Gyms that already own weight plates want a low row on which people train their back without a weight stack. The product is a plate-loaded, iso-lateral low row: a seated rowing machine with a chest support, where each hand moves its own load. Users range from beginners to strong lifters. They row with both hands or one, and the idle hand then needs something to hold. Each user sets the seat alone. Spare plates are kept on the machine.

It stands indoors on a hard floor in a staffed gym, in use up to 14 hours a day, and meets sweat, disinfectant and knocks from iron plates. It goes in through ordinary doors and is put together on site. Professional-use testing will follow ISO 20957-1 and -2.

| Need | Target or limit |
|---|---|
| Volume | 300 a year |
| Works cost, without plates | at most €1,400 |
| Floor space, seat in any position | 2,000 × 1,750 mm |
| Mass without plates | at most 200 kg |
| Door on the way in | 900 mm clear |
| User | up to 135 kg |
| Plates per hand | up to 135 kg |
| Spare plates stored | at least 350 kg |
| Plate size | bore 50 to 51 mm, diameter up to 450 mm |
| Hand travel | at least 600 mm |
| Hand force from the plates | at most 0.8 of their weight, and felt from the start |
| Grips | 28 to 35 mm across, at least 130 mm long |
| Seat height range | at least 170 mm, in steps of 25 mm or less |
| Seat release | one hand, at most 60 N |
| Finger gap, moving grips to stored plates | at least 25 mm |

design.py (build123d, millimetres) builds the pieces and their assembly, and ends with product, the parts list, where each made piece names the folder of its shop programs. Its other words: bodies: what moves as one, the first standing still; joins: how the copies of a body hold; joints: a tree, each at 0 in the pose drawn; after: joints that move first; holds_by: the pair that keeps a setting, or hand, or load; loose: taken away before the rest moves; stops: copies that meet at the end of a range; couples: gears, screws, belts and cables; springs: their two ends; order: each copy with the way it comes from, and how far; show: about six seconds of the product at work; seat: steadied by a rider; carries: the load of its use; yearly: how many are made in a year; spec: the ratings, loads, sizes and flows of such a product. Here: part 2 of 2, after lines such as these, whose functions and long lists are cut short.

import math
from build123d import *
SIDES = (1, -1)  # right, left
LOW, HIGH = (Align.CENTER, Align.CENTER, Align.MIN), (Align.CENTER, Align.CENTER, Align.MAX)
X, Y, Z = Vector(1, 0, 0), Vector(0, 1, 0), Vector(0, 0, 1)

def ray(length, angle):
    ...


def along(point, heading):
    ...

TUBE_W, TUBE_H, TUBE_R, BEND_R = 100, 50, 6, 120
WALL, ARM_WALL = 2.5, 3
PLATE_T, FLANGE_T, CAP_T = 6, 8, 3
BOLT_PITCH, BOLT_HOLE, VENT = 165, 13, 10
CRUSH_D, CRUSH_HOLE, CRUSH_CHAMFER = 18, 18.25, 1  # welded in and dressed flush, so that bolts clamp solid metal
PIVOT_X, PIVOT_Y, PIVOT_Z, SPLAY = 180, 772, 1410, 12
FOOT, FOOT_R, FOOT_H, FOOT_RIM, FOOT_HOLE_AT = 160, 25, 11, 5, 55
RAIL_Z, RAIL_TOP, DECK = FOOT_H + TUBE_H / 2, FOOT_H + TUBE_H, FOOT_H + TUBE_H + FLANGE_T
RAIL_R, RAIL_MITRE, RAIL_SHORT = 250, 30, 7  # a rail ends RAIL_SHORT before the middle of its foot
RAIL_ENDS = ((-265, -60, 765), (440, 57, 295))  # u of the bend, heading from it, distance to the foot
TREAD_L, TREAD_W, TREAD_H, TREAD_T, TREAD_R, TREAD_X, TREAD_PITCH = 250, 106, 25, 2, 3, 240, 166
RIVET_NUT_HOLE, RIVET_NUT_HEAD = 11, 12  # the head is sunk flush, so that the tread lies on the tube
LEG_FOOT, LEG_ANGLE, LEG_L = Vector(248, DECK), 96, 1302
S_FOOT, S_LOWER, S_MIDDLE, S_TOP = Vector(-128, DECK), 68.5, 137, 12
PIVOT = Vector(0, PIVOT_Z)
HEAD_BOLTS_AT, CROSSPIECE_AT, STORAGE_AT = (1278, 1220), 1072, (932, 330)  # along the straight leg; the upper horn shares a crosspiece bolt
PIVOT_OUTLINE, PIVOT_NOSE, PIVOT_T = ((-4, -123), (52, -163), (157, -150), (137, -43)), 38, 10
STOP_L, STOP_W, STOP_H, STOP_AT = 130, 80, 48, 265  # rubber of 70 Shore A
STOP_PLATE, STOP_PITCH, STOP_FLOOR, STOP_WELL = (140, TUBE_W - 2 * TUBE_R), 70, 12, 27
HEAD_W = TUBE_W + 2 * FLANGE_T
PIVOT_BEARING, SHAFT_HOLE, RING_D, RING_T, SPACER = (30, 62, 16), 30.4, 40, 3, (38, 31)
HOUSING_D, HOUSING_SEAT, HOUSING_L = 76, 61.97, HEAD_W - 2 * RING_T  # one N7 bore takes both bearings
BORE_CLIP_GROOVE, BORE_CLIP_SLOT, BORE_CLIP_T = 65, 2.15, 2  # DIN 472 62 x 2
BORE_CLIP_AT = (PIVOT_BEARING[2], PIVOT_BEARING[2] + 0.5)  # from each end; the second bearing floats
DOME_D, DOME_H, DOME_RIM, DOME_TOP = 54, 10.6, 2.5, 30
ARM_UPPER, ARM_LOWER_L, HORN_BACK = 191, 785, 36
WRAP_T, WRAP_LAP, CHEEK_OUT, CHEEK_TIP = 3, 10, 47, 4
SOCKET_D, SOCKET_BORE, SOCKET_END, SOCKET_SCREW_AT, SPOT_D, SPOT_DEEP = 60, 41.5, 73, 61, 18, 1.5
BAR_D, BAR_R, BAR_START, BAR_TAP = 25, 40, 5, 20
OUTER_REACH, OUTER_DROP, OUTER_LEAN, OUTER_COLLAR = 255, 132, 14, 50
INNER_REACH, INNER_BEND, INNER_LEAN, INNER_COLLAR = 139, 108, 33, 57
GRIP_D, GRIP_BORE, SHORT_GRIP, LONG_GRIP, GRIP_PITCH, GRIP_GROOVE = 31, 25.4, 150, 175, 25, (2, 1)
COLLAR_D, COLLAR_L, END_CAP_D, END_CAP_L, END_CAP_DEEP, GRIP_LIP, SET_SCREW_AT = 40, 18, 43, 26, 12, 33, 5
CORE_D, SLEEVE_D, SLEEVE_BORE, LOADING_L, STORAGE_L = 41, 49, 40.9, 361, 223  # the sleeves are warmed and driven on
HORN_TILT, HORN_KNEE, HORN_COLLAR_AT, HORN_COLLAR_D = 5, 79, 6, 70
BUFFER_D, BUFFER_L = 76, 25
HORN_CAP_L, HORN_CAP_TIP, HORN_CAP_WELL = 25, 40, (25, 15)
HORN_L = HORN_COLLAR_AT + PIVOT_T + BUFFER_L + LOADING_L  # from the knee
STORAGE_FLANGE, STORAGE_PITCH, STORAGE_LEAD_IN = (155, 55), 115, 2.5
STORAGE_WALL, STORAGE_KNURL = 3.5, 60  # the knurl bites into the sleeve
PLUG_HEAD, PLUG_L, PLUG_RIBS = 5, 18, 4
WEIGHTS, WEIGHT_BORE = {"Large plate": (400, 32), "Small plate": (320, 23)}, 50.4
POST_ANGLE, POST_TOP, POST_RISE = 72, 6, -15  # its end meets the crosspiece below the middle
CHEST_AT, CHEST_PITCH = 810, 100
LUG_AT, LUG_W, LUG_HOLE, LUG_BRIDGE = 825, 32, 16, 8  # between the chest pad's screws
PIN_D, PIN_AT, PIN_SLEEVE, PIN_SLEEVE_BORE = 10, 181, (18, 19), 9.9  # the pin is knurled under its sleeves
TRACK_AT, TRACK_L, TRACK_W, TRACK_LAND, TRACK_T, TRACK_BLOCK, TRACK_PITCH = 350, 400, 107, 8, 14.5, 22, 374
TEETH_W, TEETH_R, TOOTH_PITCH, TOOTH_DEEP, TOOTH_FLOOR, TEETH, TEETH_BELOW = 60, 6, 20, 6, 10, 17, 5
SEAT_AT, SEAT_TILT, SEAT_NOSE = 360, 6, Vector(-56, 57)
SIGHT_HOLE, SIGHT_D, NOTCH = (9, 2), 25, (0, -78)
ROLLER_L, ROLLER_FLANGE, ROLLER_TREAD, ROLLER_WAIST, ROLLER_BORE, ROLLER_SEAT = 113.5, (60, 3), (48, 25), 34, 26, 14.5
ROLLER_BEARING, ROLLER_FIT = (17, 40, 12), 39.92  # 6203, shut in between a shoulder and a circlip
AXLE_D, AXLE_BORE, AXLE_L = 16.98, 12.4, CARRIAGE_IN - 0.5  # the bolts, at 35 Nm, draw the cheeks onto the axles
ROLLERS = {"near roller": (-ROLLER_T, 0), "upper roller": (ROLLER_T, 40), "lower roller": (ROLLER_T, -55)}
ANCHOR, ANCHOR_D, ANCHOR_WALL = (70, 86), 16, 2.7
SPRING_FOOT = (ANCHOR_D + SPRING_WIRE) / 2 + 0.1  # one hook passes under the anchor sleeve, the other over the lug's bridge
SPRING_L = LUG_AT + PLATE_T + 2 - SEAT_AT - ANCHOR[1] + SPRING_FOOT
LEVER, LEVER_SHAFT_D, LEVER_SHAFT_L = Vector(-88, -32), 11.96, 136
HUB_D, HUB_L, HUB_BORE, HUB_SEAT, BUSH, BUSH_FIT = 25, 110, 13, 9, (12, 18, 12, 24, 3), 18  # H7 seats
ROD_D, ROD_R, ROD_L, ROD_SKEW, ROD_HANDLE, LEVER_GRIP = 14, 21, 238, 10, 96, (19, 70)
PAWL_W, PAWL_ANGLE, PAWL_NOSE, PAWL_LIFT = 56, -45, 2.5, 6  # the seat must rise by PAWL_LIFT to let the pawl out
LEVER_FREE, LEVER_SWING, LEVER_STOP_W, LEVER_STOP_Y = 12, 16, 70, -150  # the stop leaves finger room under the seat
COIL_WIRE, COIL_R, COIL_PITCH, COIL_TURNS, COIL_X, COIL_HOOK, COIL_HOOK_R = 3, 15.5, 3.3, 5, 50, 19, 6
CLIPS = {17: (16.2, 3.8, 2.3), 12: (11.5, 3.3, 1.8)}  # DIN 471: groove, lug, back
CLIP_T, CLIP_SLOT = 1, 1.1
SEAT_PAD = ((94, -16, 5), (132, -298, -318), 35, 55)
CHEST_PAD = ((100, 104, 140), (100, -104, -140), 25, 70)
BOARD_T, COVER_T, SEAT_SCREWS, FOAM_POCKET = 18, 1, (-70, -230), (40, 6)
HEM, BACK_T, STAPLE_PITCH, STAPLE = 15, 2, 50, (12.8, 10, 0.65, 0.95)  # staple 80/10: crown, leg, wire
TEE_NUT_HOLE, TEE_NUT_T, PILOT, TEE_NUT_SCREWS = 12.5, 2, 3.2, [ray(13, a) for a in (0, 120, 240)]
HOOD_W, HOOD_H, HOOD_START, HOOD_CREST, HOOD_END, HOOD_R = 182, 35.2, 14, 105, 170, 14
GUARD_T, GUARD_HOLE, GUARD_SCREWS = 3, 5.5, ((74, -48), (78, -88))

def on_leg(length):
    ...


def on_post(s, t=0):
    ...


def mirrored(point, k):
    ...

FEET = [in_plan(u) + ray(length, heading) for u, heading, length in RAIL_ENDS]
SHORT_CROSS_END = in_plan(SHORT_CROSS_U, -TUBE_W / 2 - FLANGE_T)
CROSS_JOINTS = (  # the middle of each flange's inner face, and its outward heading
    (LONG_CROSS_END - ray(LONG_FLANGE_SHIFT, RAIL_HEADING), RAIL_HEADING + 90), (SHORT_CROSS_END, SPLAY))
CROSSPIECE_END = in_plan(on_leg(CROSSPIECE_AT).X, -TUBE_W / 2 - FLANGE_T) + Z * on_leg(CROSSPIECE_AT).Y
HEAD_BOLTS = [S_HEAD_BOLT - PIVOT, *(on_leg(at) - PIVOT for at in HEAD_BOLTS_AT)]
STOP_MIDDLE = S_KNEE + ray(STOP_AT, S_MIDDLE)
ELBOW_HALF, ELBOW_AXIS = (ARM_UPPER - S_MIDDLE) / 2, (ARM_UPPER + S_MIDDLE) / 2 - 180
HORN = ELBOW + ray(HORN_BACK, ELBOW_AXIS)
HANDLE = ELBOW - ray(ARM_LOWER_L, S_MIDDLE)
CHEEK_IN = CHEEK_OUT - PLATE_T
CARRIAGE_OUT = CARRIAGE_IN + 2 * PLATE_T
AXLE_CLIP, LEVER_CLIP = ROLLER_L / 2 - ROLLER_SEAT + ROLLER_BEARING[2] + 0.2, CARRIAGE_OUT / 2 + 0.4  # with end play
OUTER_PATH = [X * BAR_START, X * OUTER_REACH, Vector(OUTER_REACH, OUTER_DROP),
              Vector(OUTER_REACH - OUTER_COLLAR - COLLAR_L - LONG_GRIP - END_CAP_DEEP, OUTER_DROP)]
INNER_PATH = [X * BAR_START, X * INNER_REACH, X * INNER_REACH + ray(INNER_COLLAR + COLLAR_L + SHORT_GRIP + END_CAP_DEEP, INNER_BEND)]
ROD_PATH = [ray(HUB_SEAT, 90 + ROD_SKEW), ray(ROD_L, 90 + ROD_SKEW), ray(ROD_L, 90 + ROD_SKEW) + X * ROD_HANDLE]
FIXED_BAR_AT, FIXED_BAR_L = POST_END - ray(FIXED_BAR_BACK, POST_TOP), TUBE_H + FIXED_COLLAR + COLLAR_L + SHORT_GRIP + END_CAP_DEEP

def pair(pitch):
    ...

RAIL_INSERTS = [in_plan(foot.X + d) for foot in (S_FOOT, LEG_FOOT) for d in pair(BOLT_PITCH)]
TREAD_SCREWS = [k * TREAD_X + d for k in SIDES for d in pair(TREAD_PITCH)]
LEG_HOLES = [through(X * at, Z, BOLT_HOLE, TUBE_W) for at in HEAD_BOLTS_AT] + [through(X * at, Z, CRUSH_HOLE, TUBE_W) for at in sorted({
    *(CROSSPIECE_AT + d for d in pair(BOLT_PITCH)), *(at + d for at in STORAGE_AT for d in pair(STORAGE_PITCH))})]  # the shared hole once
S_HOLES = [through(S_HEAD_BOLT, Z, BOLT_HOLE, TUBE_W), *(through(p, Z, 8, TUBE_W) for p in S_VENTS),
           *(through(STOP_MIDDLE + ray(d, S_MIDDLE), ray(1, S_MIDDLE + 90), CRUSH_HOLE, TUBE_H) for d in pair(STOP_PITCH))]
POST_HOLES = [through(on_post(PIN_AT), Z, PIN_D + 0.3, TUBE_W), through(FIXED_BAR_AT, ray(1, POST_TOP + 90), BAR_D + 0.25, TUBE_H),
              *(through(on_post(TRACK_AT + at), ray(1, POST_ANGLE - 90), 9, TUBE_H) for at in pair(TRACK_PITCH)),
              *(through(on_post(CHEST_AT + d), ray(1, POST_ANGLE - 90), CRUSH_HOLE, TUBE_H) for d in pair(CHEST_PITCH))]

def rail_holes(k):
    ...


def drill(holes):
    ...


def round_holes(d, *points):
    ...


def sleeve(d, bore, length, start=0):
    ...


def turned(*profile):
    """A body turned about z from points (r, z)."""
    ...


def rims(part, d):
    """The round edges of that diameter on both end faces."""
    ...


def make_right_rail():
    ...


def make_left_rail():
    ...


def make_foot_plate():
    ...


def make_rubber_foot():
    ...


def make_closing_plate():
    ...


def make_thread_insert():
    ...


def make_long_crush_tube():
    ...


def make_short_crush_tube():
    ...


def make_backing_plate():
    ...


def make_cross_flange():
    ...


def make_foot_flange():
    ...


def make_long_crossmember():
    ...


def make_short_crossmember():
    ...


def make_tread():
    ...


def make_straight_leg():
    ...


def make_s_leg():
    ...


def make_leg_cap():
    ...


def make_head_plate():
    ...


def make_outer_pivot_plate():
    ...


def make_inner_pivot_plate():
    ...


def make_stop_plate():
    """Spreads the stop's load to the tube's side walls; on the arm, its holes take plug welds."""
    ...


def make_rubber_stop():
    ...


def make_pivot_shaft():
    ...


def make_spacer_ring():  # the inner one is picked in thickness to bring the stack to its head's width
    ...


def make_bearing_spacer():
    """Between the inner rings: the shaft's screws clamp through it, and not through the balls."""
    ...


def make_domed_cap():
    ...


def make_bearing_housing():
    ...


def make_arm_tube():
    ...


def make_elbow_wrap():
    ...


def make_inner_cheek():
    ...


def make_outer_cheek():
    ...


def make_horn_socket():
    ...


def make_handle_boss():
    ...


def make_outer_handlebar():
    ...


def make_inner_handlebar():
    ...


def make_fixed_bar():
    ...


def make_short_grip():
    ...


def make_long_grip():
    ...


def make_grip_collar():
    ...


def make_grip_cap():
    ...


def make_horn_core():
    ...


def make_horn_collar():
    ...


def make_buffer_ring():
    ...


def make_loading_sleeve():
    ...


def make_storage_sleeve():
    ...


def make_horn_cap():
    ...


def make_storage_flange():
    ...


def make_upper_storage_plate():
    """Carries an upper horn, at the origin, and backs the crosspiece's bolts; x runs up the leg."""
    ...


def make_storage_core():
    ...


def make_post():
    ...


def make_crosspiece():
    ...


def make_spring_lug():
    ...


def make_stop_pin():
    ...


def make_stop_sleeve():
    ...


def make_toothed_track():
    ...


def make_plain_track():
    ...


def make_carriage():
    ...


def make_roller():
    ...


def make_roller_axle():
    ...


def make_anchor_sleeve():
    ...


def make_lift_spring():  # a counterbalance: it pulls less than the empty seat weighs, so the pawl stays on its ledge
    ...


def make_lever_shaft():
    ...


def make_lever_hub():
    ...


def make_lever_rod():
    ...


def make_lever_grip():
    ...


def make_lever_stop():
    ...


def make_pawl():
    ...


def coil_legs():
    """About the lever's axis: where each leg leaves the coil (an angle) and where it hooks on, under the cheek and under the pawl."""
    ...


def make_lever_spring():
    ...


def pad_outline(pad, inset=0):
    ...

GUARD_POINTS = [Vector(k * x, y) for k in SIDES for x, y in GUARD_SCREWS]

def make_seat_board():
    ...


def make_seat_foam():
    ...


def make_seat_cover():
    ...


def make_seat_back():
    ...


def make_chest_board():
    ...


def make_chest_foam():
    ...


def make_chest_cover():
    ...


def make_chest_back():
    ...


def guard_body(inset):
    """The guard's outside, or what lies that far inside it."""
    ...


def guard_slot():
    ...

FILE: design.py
def make_seat_guard():
    """Screwed under the seat's nose; its hood rests on the carriage's ears and covers them, the anchor bolt and the upper roller."""
    with BuildPart() as guard:
        add(guard_body(0))
        add(guard_body(GUARD_T), mode=Mode.SUBTRACT)
        with BuildSketch():
            with BuildLine():
                add(slot := guard_slot())
                Line(slot @ 1, slot @ 0)
            make_face()
        extrude(amount=2 * HOOD_H, both=True, mode=Mode.SUBTRACT)
        drill([(p, -Z, GUARD_HOLE, GUARD_T) for p in GUARD_POINTS])
    return guard.part

# Bought parts
def hex_socket(across, top, deep):
    add(Solid.extrude(Face(Wire.make_polygon([ray(across / math.sqrt(3), 60 * i) + Z * top for i in range(6)])), -Z * deep), mode=Mode.SUBTRACT)


def make_screw(kind, m, length):
    r, tip = m / 2, [(0, -length), (m / 2 - 0.6, -length), (m / 2, 0.6 - length)]
    cap = {8: 6.5, 10: 8, 12: 9}.get(m)
    head, key = {
        "ISO4762": lambda: ([(r, 0), (cap, 0), (cap, 0.9 * m), (cap - 0.1 * m, m), (0, m)], m - 2),
        "ISO7380": lambda: ([(r, 0), (0.875 * m, 0), (0.875 * m, 0.08 * m), (0.79 * m, 0.22 * m), (0.6 * m, 0.42 * m),
                             (0.35 * m, 0.55 * m), (0, 0.55 * m)], r + 1),
        "ISO10642": lambda: ([(r, -0.62 * m), (1.12 * m, 0), (0, 0)], m - 4),
        "ISO4026": lambda: ([(r, 0), (0, 0)], r),
        "WOOD": lambda: ([(r, -r), (m, 0), (0, 0)], r),
        "TAPPING": lambda: ([(r, 0), (m, 0), (m, 0.4 * m), (0.6 * m, 0.75 * m), (0, 0.75 * m)], 0.6 * m)}[kind]()
    with BuildPart() as screw:
        add(turned(*tip, *head))
        hex_socket(key, head[-1][1], 0.4 * m)
    return screw.part


def make_lock_nut(m):
    across, high, total = {8: (13, 6.8, 9.2), 10: (16, 8.4, 11.4), 12: (18, 10.8, 14.4)}[m]
    with BuildPart() as nut:
        with BuildSketch():
            RegularPolygon(across / 2, 6, major_radius=False)
        extrude(amount=high)
        add(turned((0, high), (0.47 * across, high), (0.4 * across, total), (0, total)))
        Hole(m / 2)
    return nut.part


WASHERS = {8: (16, 8.4, 1.6), 10: (20, 10.5, 2), 12: (24, 13, 2.5)}  # ISO 7089


def make_spring_washer():
    with BuildPart() as washer:
        add(sleeve(14.8, 8.8, 2))
        with Locations(Location((7.4, 0, 1), (30, 0, 0))):
            Box(7.4, 0.5, 8, mode=Mode.SUBTRACT)
    return washer.part


def make_bearing_ring(size, outer):
    bore, d, width = size
    race = bore + 0.32 * (d - bore)
    if not outer:
        return sleeve(race, bore, width)
    shield = (d - 0.3 * (d - bore)) / 2
    return turned((race / 2 + 0.1, 0.3), (shield, 0.3), (shield, 0), (d / 2, 0), (d / 2, width),
                  (shield, width), (shield, width - 0.3), (race / 2 + 0.1, width - 0.3))


def make_circlip(size):
    groove, lug, back = CLIPS[size]
    with BuildPart() as clip:
        with BuildSketch():
            with Locations((0, 0.2 * back)):
                Circle(groove / 2 + 0.8 * back)
            with Locations((0, -0.3 * groove)):
                Rectangle(10, groove, align=(Align.CENTER, Align.MAX))
            Circle(groove / 2 + lug, mode=Mode.INTERSECT)
            Circle(groove / 2, mode=Mode.SUBTRACT)
            Rectangle(3.3, groove, align=(Align.CENTER, Align.MAX), mode=Mode.SUBTRACT)
            round_holes(1.7, *[(k * 3.35, -math.sqrt((groove / 2 + lug - 1.7) ** 2 - 3.35**2)) for k in SIDES])
        extrude(amount=CLIP_T)
    return clip.part


def make_bore_circlip():
    r, back, lug, gap = BORE_CLIP_GROOVE / 2, 5.5, 7.3, 8.1
    with BuildPart() as clip:
        with BuildSketch():
            Circle(r)
            round_holes(2 * r - 1.6 * back, (0, -0.2 * back))
            with Locations((0, lug - r + 1)):
                Rectangle(3 * lug, 2 * lug, align=(Align.CENTER, Align.MAX))
            Circle(r, mode=Mode.INTERSECT)
            Rectangle(gap, r, align=(Align.CENTER, Align.MAX), mode=Mode.SUBTRACT)
            round_holes(2.5, *[ray(r - lug / 2, -90 + k * 14) for k in SIDES])
        extrude(amount=BORE_CLIP_T)
    return clip.part


def make_tube_plug():
    bore = CORE_D - 2 * STORAGE_WALL
    with BuildPart() as plug:
        Cylinder(CORE_D / 2, PLUG_HEAD, align=LOW)
        fillet(rims(plug, CORE_D)[-1], 2)
        add(sleeve(bore - 2.4, bore - 5.6, PLUG_L, -PLUG_L))
        for i in range(PLUG_RIBS):
            add(sleeve(bore, bore - 4, 1, -PLUG_L * (i + 1) / (PLUG_RIBS + 0.5)))
    return plug.part


def make_staple():
    crown, leg, wire, wide = STAPLE
    outer, inner, tip = crown / 2, crown / 2 - wire, wire - leg
    with BuildPart() as staple:
        with BuildSketch(Plane.XZ):
            Polygon((0, wire), (0, 0), (inner, 0), (inner, tip + wire), (outer - wire / 2, tip), (outer, tip + wire), (outer, wire), align=None)
            mirror(about=Plane.YZ)
        extrude(amount=wide / 2, both=True)
    return staple.part


def make_bush():
    bore, d, length, flange, rim = BUSH
    return turned((bore / 2, rim - length), (d / 2, rim - length), (d / 2, 0), (flange / 2, 0), (flange / 2, rim), (bore / 2, rim))


def make_rivet_nut():
    return turned((4, -17), (5.45, -17), (5.45, -0.55), (RIVET_NUT_HEAD / 2, 0), (4.5, 0), (4.5, -9), (4, -9))


def make_tee_nut():
    with BuildPart() as nut:
        add(turned((5, -11), (6, -11), (6, 0), (19, 0), (19, TEE_NUT_T), (5, TEE_NUT_T)))
        with Locations(*[p + Z * TEE_NUT_T for p in TEE_NUT_SCREWS]):
            CounterSinkHole(2.25, 4, counter_sink_angle=90)
    return nut.part


def make_weight(d, thick):
    with BuildPart() as plate:
        add(sleeve(d, WEIGHT_BORE, thick))
        fillet(rims(plate, d), 3)
        with BuildSketch(Plane.XY.offset(thick)):  # four panels between rim, hub and spokes
            Circle(d / 2 - 30)
            Circle(68, mode=Mode.SUBTRACT)
            with PolarLocations(0, 2, 35, 180):
                Rectangle(d, 16, mode=Mode.SUBTRACT)
        extrude(amount=-thick / 2, mode=Mode.SUBTRACT)
    return plate.part


# Assembly: each copy is listed where it goes in, with its body, its joins and the way that it comes.
# Welds are MIG, and each weldment is coated before anything else goes on it.
PLACES, BODIES, JOINS, ORDER = {}, {"frame": []}, [], []
FLIP = Rot(0, 180, 0)
POST_PLANE = Plane.YZ.location  # y and z, seen from the right
POST = POST_PLANE * Pos(on_post(0)) * Rot(0, 0, POST_ANGLE - 90)  # t, s, x
CARRIAGE = POST * Pos(0, SEAT_AT)
SEAT = CARRIAGE * Pos(SEAT_NOSE) * Rot(0, 0, SEAT_TILT) * POST_PLANE.inverse()
NAMES = {1: "right", -1: "left"}


def side(k, at=(0, 0), w=0, thick=0):
    """The plane of one side, with x along u and y up; what is that thick then lies outward from w."""
    return Pos(k * PIVOT_X, PIVOT_Y) * Rot(0, 0, k * SPLAY) * POST_PLANE * Pos(Vector(at) + Z * (w if k > 0 else -w - thick))


def out(k):
    """Turns z outward on that side."""
    return Pos() if k > 0 else FLIP


def way(at, local=Z):
    return (at * Pos(local)).position - at.position


def put(steps, name, at, come=Z, travel=60, body="frame", path=None, **joins):
    """Lists a copy that comes from its own direction `come`; joins are given as kind=[copies]."""
    PLACES.setdefault(name, []).append(at)
    copy = f"{name}-{len(PLACES[name])}"
    BODIES.setdefault(body, []).append(copy)
    JOINS.extend([copy, other, kind] for kind, others in joins.items() for other in others)
    move = {"path": [way(at, p) for p in path]} if path else {"from": way(at, come), "travel": travel}
    steps.append({"put": [copy], **(move if steps else {})})
    return copy


def group(steps, name, parts, come, travel):
    move = {"from": come, "travel": travel} if steps else {}
    steps += [{"group": name, "steps": parts}, {"put": ["@" + name], **move}]


def nut(steps, m, at, body="frame", path=None):
    put(steps, f"Washer M{m}", at, travel=25, body=body, path=path)
    put(steps, f"Lock nut M{m}", at * Pos(0, 0, WASHERS[m][2]), travel=25, body=body, path=path)


def bolt(steps, name, m, at, grip=None, body="frame", path=None, nut_path=None):
    """A screw and its washer on the face at `at`; with a grip, a washer and lock nut on the far face."""
    put(steps, f"Washer M{m}", at, travel=5, body=body, path=path)
    put(steps, name, at * Pos(0, 0, WASHERS[m][2]), travel=SCREWS[name][2], body=body, path=path)
    if grip:
        nut(steps, m, at * Pos(0, 0, -grip) * FLIP, body, nut_path)

# The countersunk ISO screws, the set screws and the screws in the horn caps are set with thread locker
SCREWS = {
    "Frame bolt": ("ISO4762", 12, 140), "Pivot bolt": ("ISO4762", 12, 160), "Storage bolt": ("ISO4762", 12, 130),
    "Stop bolt": ("ISO4762", 12, 90), "Roller bolt": ("ISO4762", 12, 150), "Flange screw": ("ISO4762", 12, 35),
    "Anchor bolt": ("ISO4762", 10, 150), "Socket screw": ("ISO4762", 8, 30), "Shaft screw": ("ISO10642", 12, 30),
    "Spigot screw": ("ISO10642", 12, 50), "Grip screw": ("ISO10642", 10, 30), "Chest screw": ("ISO7380", 10, 75),
    "Seat screw": ("ISO7380", 10, 30), "Track bolt": ("ISO7380", 8, 90), "Tread screw": ("ISO7380", 8, 20),
    "Set screw": ("ISO4026", 5, 6), "Guard screw": ("TAPPING", 4.8, 22), "Wood screw": ("WOOD", 4, 16)}


def cross_joint(k, i):
    """A crossmember flange's inner face, z outward and y up."""
    at, heading = CROSS_JOINTS[i]
    normal = mirrored(ray(1, heading), k)
    return Plane(mirrored(at, k) + Z * RAIL_Z, x_dir=Z.cross(normal), z_dir=normal).location


def fit_crush_tubes(steps, tube, at, holes):
    for mouth, heading, d, depth in holes:
        if d == CRUSH_HOLE:
            put(steps, "Long crush tube" if depth == TUBE_W else "Short crush tube", at * along(mouth, heading), -Z, depth + 10, weld=[tube])


def fit_rail(k):
    steps = []
    rail = put(steps, f"{NAMES[k].title()} rail", Pos(0, 0, RAIL_Z))
    fit_crush_tubes(steps, rail, Pos(0, 0, RAIL_Z), rail_holes(k))
    for p in RAIL_INSERTS:
        put(steps, "Thread insert", Pos(mirrored(p, k) + Z * (RAIL_TOP - WALL)), -Z, weld=[rail])
    for i in (0, 1):
        put(steps, "Backing plate", cross_joint(k, i) * Pos(0, 0, FLANGE_T + TUBE_W), weld=[rail])
    soles = []
    for end, foot, (_, heading, _) in zip(SIDES, FEET, RAIL_ENDS):
        at = Plane(mirrored(foot, k), x_dir=mirrored(ray(1, heading), k), z_dir=Z).location
        sole = at * Rot(0, 0, 0 if k == end else -90)
        plate = put(steps, "Foot plate", sole * Pos(0, 0, FOOT_H - PLATE_T), -Z, weld=[rail])
        put(steps, "Closing plate", at * Pos(-RAIL_SHORT, 0, FOOT_H) * Rot(0, -RAIL_MITRE, 0) * Plane.YZ.location, weld=[rail, plate])
        soles.append((sole, plate))
    for sole, plate in soles:
        put(steps, "Rubber foot", sole, -Z, press=[plate])
    group(ORDER, f"{NAMES[k]} rail", steps, X * k, 200)


def fit_base():
    fit_rail(1)
    for i, name in enumerate(("Long crossmember", "Short crossmember")):
        steps = []
        tube = put(steps, name, Pos(0, i * SHORT_CROSS_END.Y, RAIL_Z))
        for k in SIDES:
            put(steps, "Cross flange", cross_joint(k, i), weld=[tube])
        if i == 0:
            for x in pair(BOLT_PITCH):
                put(steps, "Thread insert", Pos(x, 0, RAIL_TOP - WALL), -Z, weld=[tube])
            for x in TREAD_SCREWS:
                put(steps, "Rivet nut", Pos(x, 0, RAIL_TOP), crimp=[tube])
        group(ORDER, name.lower(), steps, -X, 200)
    fit_rail(-1)
    for k in SIDES:
        for i in (0, 1):
            for d in pair(BOLT_PITCH):
                at = cross_joint(k, i) * Pos(d, 0, FLANGE_T + TUBE_W + PLATE_T)
                bolt(ORDER, "Frame bolt", 12, at, FLANGE_T + TUBE_W + PLATE_T, nut_path=[Z * 24, Y * 60] if i == 0 else None)
    tread_top = RAIL_TOP + TREAD_T
    for k in SIDES:
        put(ORDER, "Tread", Pos(k * TREAD_X, 0, tread_top))
    for x in TREAD_SCREWS:
        put(ORDER, "Tread screw", Pos(x, 0, tread_top))


def stop_seat(k):
    """The top of the stop plate on the S leg; z points at the arm."""
    return side(k, STOP_MIDDLE) * Rot(0, 0, S_MIDDLE) * Rot(-90, 0, 0) * Pos(0, 0, TUBE_H / 2 + PLATE_T)


def fit_upright(k):
    steps, lean = [], Rot(0, 0, LEG_ANGLE)
    leg = put(steps, "Straight leg", side(k, LEG_FOOT) * lean)
    fit_crush_tubes(steps, leg, side(k, LEG_FOOT) * lean, LEG_HOLES)
    put(steps, "Leg cap", side(k, on_leg(LEG_L)) * lean * Rot(0, 90, 0), weld=[leg])
    s_leg = put(steps, "S leg", side(k), -X, weld=[leg])
    fit_crush_tubes(steps, s_leg, side(k), S_HOLES)
    decks = [side(k, (foot.X, RAIL_TOP)) * Rot(-90, 0, 0) for foot in (LEG_FOOT, S_FOOT)]
    for deck, tube in zip(decks, (leg, s_leg)):
        put(steps, "Foot flange", deck, -Z, weld=[tube])
    for w in (TUBE_W / 2, -HEAD_W / 2):
        put(steps, "Head plate", side(k, PIVOT) * Pos(0, 0, w), Z if w > 0 else -Z, weld=[leg, s_leg])
    put(steps, "Stop plate", stop_seat(k) * Pos(0, 0, -PLATE_T), weld=[s_leg])
    put(steps, "Rubber stop", stop_seat(k))
    for d in pair(STOP_PITCH):
        bolt(steps, "Stop bolt", 12, stop_seat(k) * Pos(d, 0, STOP_FLOOR), STOP_FLOOR + PLATE_T + TUBE_H)  # only snug on the rubber
    group(ORDER, f"{NAMES[k]} upright", steps, Z, 200)
    for deck in decks:
        for d in pair(BOLT_PITCH):
            bolt(ORDER, "Flange screw", 12, deck * Pos(d, 0, FLANGE_T))


def fit_grip(steps, name, length, bar, bar_end, body):
    """Collar, grip and cap on a bar whose end is at bar_end, z pointing off it."""
    start = bar_end * Pos(0, 0, -END_CAP_DEEP - length - COLLAR_L)
    reach = END_CAP_DEEP + length + COLLAR_L + 2
    put(steps, "Grip collar", start, travel=reach, body=body)
    put(steps, name, start * Pos(0, 0, COLLAR_L), travel=reach - COLLAR_L, body=body, glue=[bar])  # epoxy, on steel masked from the coat
    put(steps, "Grip cap", bar_end * Pos(0, 0, -END_CAP_DEEP), travel=20, body=body)
    put(steps, "Grip screw", bar_end * Pos(0, 0, END_CAP_L - END_CAP_DEEP), travel=35, body=body)
    for k in SIDES:
        radial = start * Pos(0, 0, SET_SCREW_AT) * Rot(k * 90, 0, 0)
        put(steps, "Set screw", radial * Pos(0, 0, BAR_D / 2 + SCREWS["Set screw"][2]), travel=10, body=body)


def fit_pad(into, name, pad, face, screws, body, come):
    steps, at = [], face * Pos(0, 0, BACK_T)
    board = put(steps, f"{name} board", at, body=body)
    for y in screws:
        put(steps, "Tee nut", at * Pos(0, y, BOARD_T), body=body)
        for p in TEE_NUT_SCREWS:
            put(steps, "Wood screw", at * Pos(0, y, BOARD_T + TEE_NUT_T) * Pos(p), travel=20, body=body)
    foam = put(steps, f"{name} foam", at, body=body, glue=[board])
    put(steps, f"{name} cover", at, travel=100, body=body, glue=[foam])
    row = pad_outline(pad, COVER_T + HEM / 2).wire()
    count = round(row.length / STAPLE_PITCH)
    for i in range(count):
        put(steps, "Staple", at * Plane(row @ (i / count) - Z * COVER_T, x_dir=row % (i / count), z_dir=-Z).location, travel=12, body=body)
    put(steps, f"{name} back", face, -Z, body=body, glue=[board])
    group(into, f"{name.lower()} pad", steps, come, 60)


def fit_post():
    steps = []
    post = put(steps, "Post", POST_PLANE)
    fit_crush_tubes(steps, post, POST_PLANE, POST_HOLES)
    put(steps, "Foot flange", Pos(0, 0, RAIL_TOP), -Z, weld=[post])
    piece = put(steps, "Crosspiece", Pos(0, CROSSPIECE_END.Y, CROSSPIECE_END.Z) * Rot(POST_TOP, 0, 0), Y, weld=[post])
    flanges = [side(k, on_leg(CROSSPIECE_AT), -TUBE_W / 2 - FLANGE_T) * Rot(0, 0, LEG_ANGLE) * out(k) for k in SIDES]
    for at in flanges:
        put(steps, "Cross flange", at, weld=[piece])
    under = POST_PLANE * Pos(FIXED_BAR_AT) * Rot(0, 0, POST_TOP) * Pos(0, TUBE_H / 2) * Rot(90, 0, 0)
    bar = put(steps, "Fixed bar", under, weld=[post])
    put(steps, "Spring lug", POST * Pos(TUBE_H / 2, LUG_AT) * Rot(-90, 0, 0), X, weld=[post])
    pin = put(steps, "Stop pin", POST * Pos(0, PIN_AT), travel=150, weld=[post])
    for k in SIDES:
        put(steps, "Stop sleeve", POST * Pos(0, PIN_AT) * out(k) * Pos(0, 0, TUBE_W / 2 + WALL), press=[pin])
    fit_grip(steps, "Short grip", SHORT_GRIP, bar, under * Pos(0, 0, FIXED_BAR_L), "frame")
    near, far = [POST * Plane(X * k * TUBE_H / 2, x_dir=Y, z_dir=X * k).location for k in (-1, 1)]  # x up the post, z off its face
    put(steps, "Toothed track", near * Pos(TRACK_AT, 0))
    put(steps, "Plain track", far * Pos(TRACK_AT, 0))
    for at in pair(TRACK_PITCH):  # shear pins, only nipped up on the plastic and kept by their lock nuts
        put(steps, "Track bolt", near * Pos(TRACK_AT + at, 0, TRACK_T), travel=100)
        put(steps, "Lock nut M8", far * Pos(TRACK_AT + at, 0, TRACK_T), travel=20)
    group(ORDER, "post", steps, -Y, 1000)
    for x in pair(BOLT_PITCH):
        bolt(ORDER, "Flange screw", 12, Pos(x, 0, DECK))
    for k, at in zip(SIDES, flanges):
        fit_storage(k, STORAGE_AT[0], "Upper storage plate", pair(STORAGE_PITCH)[:1])
        for d in pair(BOLT_PITCH):  # through the upper storage plate
            bolt(ORDER, "Frame bolt", 12, at * Pos(d, 0, 2 * FLANGE_T + TUBE_W), 2 * FLANGE_T + TUBE_W)
    fit_pad(ORDER, "Chest", CHEST_PAD, near * Pos(CHEST_AT, 0) * Rot(0, 0, -90), pair(CHEST_PITCH), "frame", way(near))
    for d in pair(CHEST_PITCH):
        bolt(ORDER, "Chest screw", 10, far * Pos(CHEST_AT + d, 0))


def fit_bearing(steps, name, at, hub, fixed, turning):
    """Both rings go in together, pressed into the hub."""
    put(steps, f"{name} outer", at, body=turning, press=[hub])
    steps[-1]["put"].append(put([], f"{name} inner", at, body=fixed))


def horn_seat(k):
    """Where a loading horn leaves its bend; z runs up the horn."""
    return side(k, PIVOT + HORN, HORN_KNEE) * out(k) * Rot(-HORN_TILT, 0, 0)


def fit_pivot_plate(steps, k, end):
    """Ring, plate, cap and screw on one end of a pivot shaft."""
    pivot = side(k, PIVOT)
    face, plate = pivot * out(end), "Outer pivot plate" if end == k else "Inner pivot plate"
    put(steps, "Spacer ring", face * Pos(0, 0, HOUSING_L / 2))
    put(steps, plate, pivot * Pos(0, 0, HEAD_W / 2 if end > 0 else -HEAD_W / 2 - PIVOT_T), Z * end, 40)
    put(steps, "Domed cap", face * Pos(0, 0, HEAD_W / 2 + PIVOT_T))
    put(steps, "Shaft screw", face * Pos(0, 0, HEAD_W / 2 + PIVOT_T + DOME_H))


def fit_arm(k):
    steps, arm, pivot = [], f"{NAMES[k]} arm", side(k, PIVOT)
    elbow = Rot(0, 0, ELBOW_AXIS)
    socket_axis = side(k, PIVOT + HORN) * out(k)
    tube = put(steps, "Arm tube", pivot, body=arm)
    housing = put(steps, "Bearing housing", pivot, ray(-1, ARM_UPPER), body=arm, weld=[tube])
    inner = put(steps, "Inner cheek", side(k, PIVOT + HORN, -CHEEK_OUT, PLATE_T) * elbow, -X, body=arm, weld=[tube])
    socket = put(steps, "Horn socket", socket_axis, body=arm, weld=[inner])
    outer = put(steps, "Outer cheek", side(k, PIVOT + HORN, CHEEK_IN, PLATE_T) * elbow, Z * k, body=arm, weld=[tube, socket])
    put(steps, "Elbow wrap", side(k, PIVOT + HORN) * elbow, -X, 250, body=arm, weld=[tube, inner, outer])
    put(steps, "Stop plate", stop_seat(k) * Pos(0, 0, STOP_H), -Z, body=arm, weld=[tube])
    boss = put(steps, "Handle boss", side(k, PIVOT + HANDLE), ray(-1, S_MIDDLE), body=arm, weld=[tube])
    grips = []
    for name, path, outward, lean, cover, length in (("Outer handlebar", OUTER_PATH, k, OUTER_LEAN, "Long grip", LONG_GRIP),
                                                     ("Inner handlebar", INNER_PATH, -k, INNER_LEAN, "Short grip", SHORT_GRIP)):
        at = side(k, PIVOT + HANDLE) * Plane((0, 0, 0), x_dir=Z * outward, z_dir=(Z * outward).cross(ray(1, -90 - lean))).location
        bar = put(steps, name, at, X, body=arm, weld=[boss])
        grips.append((cover, length, bar, at * Plane(path[-1], x_dir=Z, z_dir=path[-1] - path[-2]).location))
    for cover, length, bar, bar_end in grips:
        fit_grip(steps, cover, length, bar, bar_end, arm)
    for end, deep in zip(SIDES, BORE_CLIP_AT):
        put(steps, "Bore circlip", pivot * out(end) * Pos(0, 0, HOUSING_L / 2 - deep - BORE_CLIP_T), travel=20, body=arm, snap=[housing])
    for end in SIDES:
        if end < 0:  # the second bearing is pressed in until its inner ring meets the spacer
            put(steps, "Bearing spacer", pivot, -Z, 100)
        fit_bearing(steps, "Pivot bearing", pivot * out(end) * Pos(0, 0, HOUSING_L / 2 - PIVOT_BEARING[2]), housing, "frame", arm)
    put(steps, "Pivot shaft", pivot * out(k), -Z, 140)
    fit_pivot_plate(steps, k, k)
    group(ORDER, arm, steps, way(pivot * out(k)), 250)  # from the side; it hangs on its three bolts while the inner plate goes on
    for p in HEAD_BOLTS:
        bolt(ORDER, "Pivot bolt", 12, side(k, PIVOT + p, HEAD_W / 2 + PIVOT_T) * out(k))
    fit_pivot_plate(ORDER, k, -k)
    for p in HEAD_BOLTS:
        nut(ORDER, 12, side(k, PIVOT + p, -HEAD_W / 2 - PIVOT_T) * out(-k))

    steps, at = [], horn_seat(k) * Pos(0, 0, HORN_COLLAR_AT)
    core = put(steps, "Horn core", socket_axis * Rot(0, -90, 0), body=arm)
    put(steps, "Horn collar", at, travel=HORN_L, body=arm, weld=[core])
    put(steps, "Buffer ring", at * Pos(0, 0, PIVOT_T), travel=HORN_L, body=arm)
    put(steps, "Loading sleeve", at * Pos(0, 0, PIVOT_T + BUFFER_L), travel=HORN_L, body=arm, press=[core])
    put(steps, "Horn cap", horn_seat(k) * Pos(0, 0, HORN_L), body=arm)
    bolt(steps, "Flange screw", 12, horn_seat(k) * Pos(0, 0, HORN_L + HORN_CAP_L - HORN_CAP_WELL[1]), body=arm)
    group(ORDER, f"{NAMES[k]} horn", steps, way(socket_axis), 130)
    put(ORDER, "Domed cap", socket_axis * FLIP * Pos(0, 0, CHEEK_OUT), body=arm)
    put(ORDER, "Spigot screw", socket_axis * FLIP * Pos(0, 0, CHEEK_OUT + DOME_H), body=arm)
    for end in SIDES:
        spot = socket_axis * Pos(0, 0, SOCKET_SCREW_AT) * Rot(0, end * 90, 0) * Pos(0, 0, SOCKET_D / 2 - SPOT_DEEP)
        put(ORDER, "Washer M8", spot, travel=10, body=arm)
        put(ORDER, "Spring washer", spot * Pos(0, 0, WASHERS[8][2]), travel=10, body=arm)
        put(ORDER, "Socket screw", spot * Pos(0, 0, WASHERS[8][2] + 2), travel=35, body=arm)


def fit_storage(k, length, plate="Storage flange", bolts=pair(STORAGE_PITCH)):
    """All four horns take plates of 450; x runs up the leg on both sides."""
    steps, at = [], side(k, on_leg(length), TUBE_W / 2) * Rot(0, 0, LEG_ANGLE) * out(k) * Rot(0, 0, 90 - 90 * k)
    root = at * Pos(0, 0, FLANGE_T)
    flange = put(steps, plate, at)
    core = put(steps, "Storage core", root, weld=[flange])
    put(steps, "Buffer ring", root, travel=260)
    put(steps, "Storage sleeve", root * Pos(0, 0, BUFFER_L), travel=260, press=[core])
    put(steps, "Tube plug", root * Pos(0, 0, BUFFER_L + STORAGE_L), press=[core])
    group(ORDER, f"{NAMES[k]} storage horn {length}", steps, way(at), 60)
    for d in bolts:
        bolt(ORDER, "Storage bolt", 12, root * Pos(d, 0), FLANGE_T + TUBE_W)


def fit_roller(into, name, come):
    steps, at = [], CARRIAGE * Pos(*ROLLERS[name])
    roller = put(steps, "Roller", at, body=name)
    for k in SIDES:
        fit_bearing(steps, "Roller bearing", at * out(k) * Pos(0, 0, ROLLER_L / 2 - ROLLER_SEAT), roller, "seat", name)
    axle = put(steps, "Roller axle", at, travel=120, body="seat")
    for k in SIDES:  # circlips are spread with pliers
        put(steps, "Axle circlip", at * out(k) * Pos(0, 0, AXLE_CLIP), travel=10, body="seat", snap=[axle])
    group(into, name, steps, way(CARRIAGE, come), 200)
    bolt(into, "Roller bolt", 12, at * Pos(0, 0, CARRIAGE_OUT / 2), CARRIAGE_OUT, "seat")

def fit_seat():
    lever, axis = [], CARRIAGE * Pos(LEVER)
    level = axis * Rot(0, 0, 180 - POST_ANGLE)  # y points level, back to the hand
    hub = put(lever, "Lever hub", level * FLIP, body="lever")
    rod_plane = level * Rot(0, -90, 0)
    rod = put(lever, "Lever rod", rod_plane, ray(1, 90 + ROD_SKEW), body="lever", weld=[hub])
    put(lever, "Pawl", axis * Rot(0, 0, PAWL_ANGLE) * Rot(-90, 0, 0), X, body="lever", weld=[hub])
    for k in SIDES:
        put(lever, "Lever bush", axis * out(k) * Pos(0, 0, HUB_L / 2), body="lever", press=[hub])
    put(lever, "Lever grip", rod_plane * along(ROD_PATH[-1] + X * (3 - LEVER_GRIP[1]), X), travel=80, body="lever", press=[rod])
    put(lever, "Lever spring", axis, body="seat")  # wound up and hooked under the cheek as the lever goes in
    steps = []
    carriage = put(steps, "Carriage", SEAT, body="seat")
    put(steps, "Lever stop", SEAT * Pos(0, LEVER_STOP_Y + PLATE_T, -PLATE_T) * Rot(90, 0, 0), -Y, body="seat", weld=[carriage])
    fit_roller(steps, "near roller", -Y)
    group(steps, "lever", lever, way(CARRIAGE, -Y), 100)
    shaft = put(steps, "Lever shaft", axis, travel=140, body="seat")
    for k in SIDES:
        put(steps, "Shaft circlip", axis * out(k) * Pos(0, 0, LEVER_CLIP), travel=10, body="seat", snap=[shaft])
    group(ORDER, "carriage", steps, way(CARRIAGE, -X), 200)
    for name in ("upper roller", "lower roller"):
        fit_roller(ORDER, name, X)
    steps, anchor = [], CARRIAGE * Pos(*ANCHOR)
    put(steps, "Lift spring", anchor * Pos(0, -SPRING_FOOT) * Rot(-90, 0, 0), body="seat")
    put(steps, "Anchor sleeve", anchor, travel=AXLE_L, body="seat")
    group(ORDER, "spring", steps, way(anchor, X), 60)  # hooked on the lug and pulled down by its sleeve
    bolt(ORDER, "Anchor bolt", 10, anchor * Pos(0, 0, CARRIAGE_OUT / 2), CARRIAGE_OUT, "seat")
    put(ORDER, "Seat guard", SEAT, body="seat", path=[(Z * 60).rotate(Axis.X, -SEAT_TILT), Y * 400])
    fit_pad(ORDER, "Seat", SEAT_PAD, SEAT, SEAT_SCREWS, "seat", way(SEAT, Z - Y))
    for y in SEAT_SCREWS:
        bolt(ORDER, "Seat screw", 10, SEAT * Pos(0, y, -PLATE_T) * FLIP, body="seat", path=[Z * 35, X * -18, Z * 100])  # past the lever
    for p in GUARD_POINTS:
        put(ORDER, "Guard screw", SEAT * Pos(p - Z * GUARD_T) * FLIP, travel=35, body="seat")


def load_horn(k):
    """The plates lie home against the buffer ring."""
    at = horn_seat(k) * Pos(0, (SLEEVE_D - WEIGHT_BORE) / 2, HORN_L - LOADING_L)
    for name, (_, thick) in WEIGHTS.items():
        put(ORDER, name, at, travel=LOADING_L + 40, body=f"{NAMES[k]} {name.lower()}")
        at *= Pos(0, 0, thick)


fit_base()
for k in SIDES:
    fit_upright(k)
fit_post()
for k in SIDES:
    fit_arm(k)
    fit_storage(k, STORAGE_AT[1])
fit_seat()
for k in SIDES:
    load_horn(k)


def copies(name, piece):
    return [at * piece for at in PLACES[name]]


if __name__ == "__main__":
    assembly = Compound(children=[
        *copies("Right rail", make_right_rail()),  # Right rail
        *copies("Thread insert", make_thread_insert()),  # Thread insert
        *copies("Long crush tube", make_long_crush_tube()),  # Long crush tube
        *copies("Short crush tube", make_short_crush_tube()),  # Short crush tube
        *copies("Backing plate", make_backing_plate()),  # Backing plate
        *copies("Foot plate", make_foot_plate()),  # Foot plate
        *copies("Closing plate", make_closing_plate()),  # Closing plate
        *copies("Rubber foot", make_rubber_foot()),  # Rubber foot
        *copies("Long crossmember", make_long_crossmember()),  # Long crossmember
        *copies("Cross flange", make_cross_flange()),  # Cross flange
        *copies("Rivet nut", make_rivet_nut()),  # Rivet nut
        *copies("Short crossmember", make_short_crossmember()),  # Short crossmember
        *copies("Left rail", make_left_rail()),  # Left rail
        *copies("Washer M12", sleeve(*WASHERS[12])),  # Washer M12
        *copies("Frame bolt", make_screw(*SCREWS["Frame bolt"])),  # Frame bolt
        *copies("Lock nut M12", make_lock_nut(12)),  # Lock nut M12
        *copies("Tread", make_tread()),  # Tread
        *copies("Tread screw", make_screw(*SCREWS["Tread screw"])),  # Tread screw
        *copies("Straight leg", make_straight_leg()),  # Straight leg
        *copies("Leg cap", make_leg_cap()),  # Leg cap
        *copies("S leg", make_s_leg()),  # S leg
        *copies("Foot flange", make_foot_flange()),  # Foot flange
        *copies("Head plate", make_head_plate()),  # Head plate
        *copies("Stop plate", make_stop_plate()),  # Stop plate
        *copies("Rubber stop", make_rubber_stop()),  # Rubber stop
        *copies("Stop bolt", make_screw(*SCREWS["Stop bolt"])),  # Stop bolt
        *copies("Flange screw", make_screw(*SCREWS["Flange screw"])),  # Flange screw
        *copies("Post", make_post()),  # Post
        *copies("Crosspiece", make_crosspiece()),  # Crosspiece
        *copies("Fixed bar", make_fixed_bar()),  # Fixed bar
        *copies("Spring lug", make_spring_lug()),  # Spring lug
        *copies("Stop pin", make_stop_pin()),  # Stop pin
        *copies("Stop sleeve", make_stop_sleeve()),  # Stop sleeve
        *copies("Grip collar", make_grip_collar()),  # Grip collar
        *copies("Short grip", make_short_grip()),  # Short grip
        *copies("Grip cap", make_grip_cap()),  # Grip cap
        *copies("Grip screw", make_screw(*SCREWS["Grip screw"])),  # Grip screw
        *copies("Set screw", make_screw(*SCREWS["Set screw"])),  # Set screw
        *copies("Toothed track", make_toothed_track()),  # Toothed track
        *copies("Plain track", make_plain_track()),  # Plain track
        *copies("Track bolt", make_screw(*SCREWS["Track bolt"])),  # Track bolt
        *copies("Lock nut M8", make_lock_nut(8)),  # Lock nut M8
        *copies("Chest board", make_chest_board()),  # Chest board
        *copies("Tee nut", make_tee_nut()),  # Tee nut
        *copies("Wood screw", make_screw(*SCREWS["Wood screw"])),  # Wood screw
        *copies("Chest foam", make_chest_foam()),  # Chest foam
        *copies("Chest cover", make_chest_cover()),  # Chest cover
        *copies("Staple", make_staple()),  # Staple
        *copies("Chest back", make_chest_back()),  # Chest back
        *copies("Washer M10", sleeve(*WASHERS[10])),  # Washer M10
        *copies("Chest screw", make_screw(*SCREWS["Chest screw"])),  # Chest screw
        *copies("Arm tube", make_arm_tube()),  # Arm tube
        *copies("Bearing housing", make_bearing_housing()),  # Bearing housing
        *copies("Inner cheek", make_inner_cheek()),  # Inner cheek
        *copies("Horn socket", make_horn_socket()),  # Horn socket
        *copies("Outer cheek", make_outer_cheek()),  # Outer cheek
        *copies("Elbow wrap", make_elbow_wrap()),  # Elbow wrap
        *copies("Handle boss", make_handle_boss()),  # Handle boss
        *copies("Outer handlebar", make_outer_handlebar()),  # Outer handlebar
        *copies("Inner handlebar", make_inner_handlebar()),  # Inner handlebar
        *copies("Long grip", make_long_grip()),  # Long grip
        *copies("Bore circlip", make_bore_circlip()),  # Bore circlip
        *copies("Pivot bearing outer", make_bearing_ring(PIVOT_BEARING, True)),  # Pivot bearing outer
        *copies("Pivot bearing inner", make_bearing_ring(PIVOT_BEARING, False)),  # Pivot bearing inner
        *copies("Bearing spacer", make_bearing_spacer()),  # Bearing spacer
        *copies("Pivot shaft", make_pivot_shaft()),  # Pivot shaft
        *copies("Spacer ring", make_spacer_ring()),  # Spacer ring
        *copies("Outer pivot plate", make_outer_pivot_plate()),  # Outer pivot plate
        *copies("Domed cap", make_domed_cap()),  # Domed cap
        *copies("Shaft screw", make_screw(*SCREWS["Shaft screw"])),  # Shaft screw
        *copies("Inner pivot plate", make_inner_pivot_plate()),  # Inner pivot plate
        *copies("Pivot bolt", make_screw(*SCREWS["Pivot bolt"])),  # Pivot bolt
        *copies("Horn core", make_horn_core()),  # Horn core
        *copies("Horn collar", make_horn_collar()),  # Horn collar
        *copies("Buffer ring", make_buffer_ring()),  # Buffer ring
        *copies("Loading sleeve", make_loading_sleeve()),  # Loading sleeve
        *copies("Horn cap", make_horn_cap()),  # Horn cap
        *copies("Spigot screw", make_screw(*SCREWS["Spigot screw"])),  # Spigot screw
        *copies("Washer M8", sleeve(*WASHERS[8])),  # Washer M8
        *copies("Spring washer", make_spring_washer()),  # Spring washer
        *copies("Socket screw", make_screw(*SCREWS["Socket screw"])),  # Socket screw
        *copies("Upper storage plate", make_upper_storage_plate()),  # Upper storage plate
        *copies("Storage flange", make_storage_flange()),  # Storage flange
        *copies("Storage core", make_storage_core()),  # Storage core
        *copies("Storage sleeve", make_storage_sleeve()),  # Storage sleeve
        *copies("Tube plug", make_tube_plug()),  # Tube plug
        *copies("Storage bolt", make_screw(*SCREWS["Storage bolt"])),  # Storage bolt
        *copies("Lever hub", make_lever_hub()),  # Lever hub
        *copies("Lever rod", make_lever_rod()),  # Lever rod
        *copies("Pawl", make_pawl()),  # Pawl
        *copies("Lever bush", make_bush()),  # Lever bush
        *copies("Lever grip", make_lever_grip()),  # Lever grip
        *copies("Lever spring", make_lever_spring()),  # Lever spring
        *copies("Carriage", make_carriage()),  # Carriage
        *copies("Lever stop", make_lever_stop()),  # Lever stop
        *copies("Roller", make_roller()),  # Roller
        *copies("Roller bearing outer", make_bearing_ring(ROLLER_BEARING, True)),  # Roller bearing outer
        *copies("Roller bearing inner", make_bearing_ring(ROLLER_BEARING, False)),  # Roller bearing inner
        *copies("Roller axle", make_roller_axle()),  # Roller axle
        *copies("Axle circlip", make_circlip(17)),  # Axle circlip
        *copies("Roller bolt", make_screw(*SCREWS["Roller bolt"])),  # Roller bolt
        *copies("Lever shaft", make_lever_shaft()),  # Lever shaft
        *copies("Shaft circlip", make_circlip(12)),  # Shaft circlip
        *copies("Anchor sleeve", make_anchor_sleeve()),  # Anchor sleeve
        *copies("Anchor bolt", make_screw(*SCREWS["Anchor bolt"])),  # Anchor bolt
        *copies("Lock nut M10", make_lock_nut(10)),  # Lock nut M10
        *copies("Lift spring", make_lift_spring()),  # Lift spring
        *copies("Seat board", make_seat_board()),  # Seat board
        *copies("Seat foam", make_seat_foam()),  # Seat foam
        *copies("Seat cover", make_seat_cover()),  # Seat cover
        *copies("Seat back", make_seat_back()),  # Seat back
        *copies("Seat screw", make_screw(*SCREWS["Seat screw"])),  # Seat screw
        *copies("Seat guard", make_seat_guard()),  # Seat guard
        *copies("Guard screw", make_screw(*SCREWS["Guard screw"])),  # Guard screw
        *copies("Large plate", make_weight(*WEIGHTS["Large plate"])),  # Large plate
        *copies("Small plate", make_weight(*WEIGHTS["Small plate"])),  # Small plate
    ])

MADE = [
    ({"material": "mild steel S235", "finish": "#d5d8dc paint"},
     "Right rail, Left rail, Foot plate, Closing plate, Thread insert, Long crush tube, Short crush tube, Backing plate, Cross flange, "
     "Foot flange, Long crossmember, Short crossmember, Tread, Straight leg, Leg cap, Head plate, Stop plate, Outer pivot plate, "
     "Inner pivot plate, Bearing housing, Elbow wrap, Inner cheek, Outer cheek, Horn socket, Handle boss, Fixed bar, "
     "Horn collar, Upper storage plate, Storage flange, Storage core, Post, Crosspiece, Spring lug, Carriage, Lever stop, Lever hub, Pawl"),
    ({"material": "structural steel S355", "finish": "#d5d8dc paint"},
     "Arm tube, S leg, Outer handlebar, Inner handlebar, Horn core, Lever rod, Stop pin"),
    ({"material": "mild steel S235", "finish": "zinc steel"}, "Spacer ring, Anchor sleeve"),
    ({"material": "mild steel S235", "finish": "blackened steel"}, "Bearing spacer"),
    ({"material": "steel C45", "finish": "blackened steel"}, "Pivot shaft, Roller axle, Lever shaft"),
    ({"material": "aluminium 6061-T6", "finish": "aluminium"}, "Domed cap, Short grip, Long grip, Grip collar, Grip cap"),
    ({"material": "rubber NR", "finish": "black rubber"}, "Rubber foot, Rubber stop, Buffer ring, Lever grip"),
    ({"material": "acetal (POM)", "finish": "#8c9094 plastic"}, "Toothed track, Plain track, Roller, Horn cap, Stop sleeve"),
    ({"material": "HDPE", "finish": "#b4b8bc plastic"}, "Loading sleeve, Storage sleeve"),
    ({"material": "ABS", "finish": "#55585c plastic"}, "Seat guard, Seat back, Chest back"),
    ({"material": "spring steel", "finish": "blackened steel"}, "Lift spring, Lever spring"),
    ({"material": "plywood", "finish": "plywood"}, "Seat board, Chest board"),
    ({"material": "foam", "finish": "grey foam"}, "Seat foam, Chest foam"),
    ({"material": "fabric", "finish": "#55585c plastic"}, "Seat cover, Chest cover")]  # vinyl-coated cloth


def bought(name, material="mild steel", finish="zinc steel", **more):
    return {"bought": name, "material": material, "finish": finish, **more}


def thread(m, pitch, start, end):
    return [{"male": False, "d": m, "pitch": pitch, "from": [0, 0, start], "to": [0, 0, end]}]


def hinge(name, on, at, axis=Z, **more):
    return {"name": name, "type": "hinge", "on": on, "moves": name, "at": at.position, "axis": way(at, axis), **more}


ARM_PULL, ARM_SWING = 45, 197.5  # with no upper stop, an arm can be swung over until it meets the leg's cap
SEAT_DOWN = PIN_AT - NOTCH[1] - SEAT_AT - 0.5
ROLLER_MEETS = math.sqrt((TRACK_T - TRACK_LAND) * (ROLLER_TREAD[0] - TRACK_T + TRACK_LAND))  # the track's end block, this far off
SEAT_UP = TRACK_AT + TRACK_L / 2 - TRACK_BLOCK - ROLLER_MEETS - SEAT_AT - ROLLERS["upper roller"][1]
SPRING_HOOKS = [(PLACES["Lift spring"][0] * Pos(0, 0, z)).position for z in (0, SPRING_L)]
SPRING_TIPS = [(CARRIAGE * Pos(LEVER + hook + Z * x)).position for (_, hook), x in zip(coil_legs(), (COIL_X + COIL_HOOK, PAWL_W / 4))]

product = {
    "name": "Plate-loaded iso-lateral low row",
    "yearly": 300,
    "pieces": {
        **{name: {"folder": name.lower().replace(" ", "_"), **kind} for kind, names in MADE for name in names.split(", ")},
        **{name: {"bought": f"{kind} {'M' if 'ISO' in kind else ''}{m}x{length}"} for name, (kind, m, length) in SCREWS.items()},
        **{f"Washer M{m}": {"bought": f"ISO7089 M{m}"} for m in WASHERS},
        **{f"Lock nut M{m}": {"bought": f"ISO10511 M{m}"} for m in WASHERS},
        **{f"Pivot bearing {ring}": bought("ball bearing 6206-2Z, 30 x 62 x 16", "bearing steel 100Cr6", "steel") for ring in ("inner", "outer")},
        **{f"Roller bearing {ring}": {"bought": "BEARING 6203"} for ring in ("inner", "outer")},
        "Axle circlip": bought("shaft circlip DIN 471 17 x 1, groove 16.2 x 1.1", "spring steel", "blackened spring steel"),
        "Shaft circlip": bought("shaft circlip DIN 471 12 x 1, groove 11.5 x 1.1", "spring steel", "blackened spring steel"),
        "Bore circlip": bought("bore circlip DIN 472 62 x 2, groove 65 x 2.15", "spring steel", "blackened spring steel"),
        "Tube plug": bought("ribbed tube end plug for tube dia. 41 x 3.5", "polyethylene", "black plastic", grams=9),
        "Staple": bought("staple 80/10, crown 12.8 x leg 10, upholstery", "zinc steel", grams=0.15),
        "Spring washer": bought("spring lock washer M8, DIN 127 B, 8.1 x 14.8 x 2"),
        "Lever bush": bought("flanged sintered bush 12 x 18 x 12, flange 24 x 3", "sintered bronze SINT-A50, oil-soaked", "bronze"),
        "Rivet nut": bought("blind rivet nut M8, reduced head, sheet 0.5-3, steel", threads=thread(8, 1.25, -9, -17)),
        "Tee nut": bought("screw-on tee nut M10 x 13, flange 38, steel", threads=thread(10, 1.5, -11, TEE_NUT_T)),
        "Large plate": bought("Olympic weight plate 20 kg", "cast iron", "#6e7276 paint", grams=20000, prop=True),
        "Small plate": bought("Olympic weight plate 10 kg", "cast iron", "#6e7276 paint", grams=10000, prop=True)},
    "bodies": BODIES,
    "joins": JOINS,
    "joints": [
        *[hinge(f"{NAMES[k]} arm", "frame", side(k, PIVOT), -Z, range=[0, ARM_SWING], holds_by="hand") for k in SIDES],
        # Only lowering needs the lever; lifted by hand, the seat also ratchets up without it
        {"name": "seat", "type": "slide", "on": "frame", "moves": "seat", "at": CARRIAGE.position, "axis": way(CARRIAGE, Y),
         "range": [SEAT_DOWN, SEAT_UP], "after": {"lever": LEVER_FREE}, "holds_by": ["Pawl-1", "Toothed track-1"]},
        hinge("lever", "seat", CARRIAGE * Pos(LEVER), -Z, range=[0, LEVER_SWING], after={"seat": PAWL_LIFT}),
        *[hinge(name, "seat", CARRIAGE * Pos(*at)) for name, at in ROLLERS.items()],
        *[{"name": f"{NAMES[k]} {name}", "type": "slide", "on": f"{NAMES[k]} {on}", "moves": f"{NAMES[k]} {name}", "at": horn_seat(k).position,
           "axis": way(horn_seat(k)), "range": [0, LOADING_L + 60], "loose": True}
          for k in SIDES for name, on in (("large plate", "arm"), ("small plate", "large plate"))]],
    "stops": [
        *[{"joint": f"{NAMES[k]} arm", "at": 0, "between": [f"Stop plate-{i + 2}", f"Rubber stop-{i}"]} for i, k in enumerate(SIDES, 1)],
        *[{"joint": f"{NAMES[k]} arm", "at": ARM_SWING, "between": [f"Arm tube-{i}", f"Leg cap-{i}"]} for i, k in enumerate(SIDES, 1)],
        {"joint": "seat", "at": SEAT_DOWN, "between": ["Carriage-1", "Stop sleeve-1"]},
        {"joint": "seat", "at": SEAT_UP, "between": ["Roller-2", "Plain track-1"]},
        {"joint": "lever", "at": 0, "between": ["Pawl-1", "Toothed track-1"]},
        {"joint": "lever", "at": LEVER_SWING, "between": ["Lever rod-1", "Lever stop-1"]}],
    "couples": [{"follows": name, "drive": "seat", "between": [f"Roller-{i}", "Toothed track-1" if t < 0 else "Plain track-1"], "friction": True}
                for i, (name, (t, _)) in enumerate(ROLLERS.items(), 1)],
    "springs": [
        {"copy": "Lift spring-1", "from": ["seat", SPRING_HOOKS[0]], "to": ["frame", SPRING_HOOKS[1]]},
        {"copy": "Lever spring-1", "from": ["seat", SPRING_TIPS[0]], "to": ["lever", SPRING_TIPS[1]]}],
    "order": ORDER,
    "show": [
        {"move": {"seat": PAWL_LIFT}, "seconds": 0.2}, {"move": {"lever": LEVER_FREE}, "seconds": 0.3},
        {"move": {"seat": 3 * TOOTH_PITCH + PAWL_LIFT}, "seconds": 0.6}, {"move": {"lever": 0}, "seconds": 0.2},
        {"move": {"seat": 3 * TOOTH_PITCH}, "seconds": 0.2},
        *[{"move": {"right arm": right * ARM_PULL, "left arm": left * ARM_PULL}, "seconds": 1}
          for right, left in ((1, 1), (0, 0), (1, 0), (0, 1), (0, 0))]],
    "carries": [{"on": ["Seat cover-1"], "newtons": 1500}],
    "spec": {"size": [1760, None, None], "grams": 167500, "loads": [
        {"on": "Loading sleeve-1", "newtons": 1500, "way": -Z}, {"on": "Storage sleeve-1", "newtons": 1000, "way": -Z},  # all horns alike
        {"on": "Chest cover-1", "newtons": 2400, "way": Y}, {"joint": "lever", "newtons": 250}]},
}
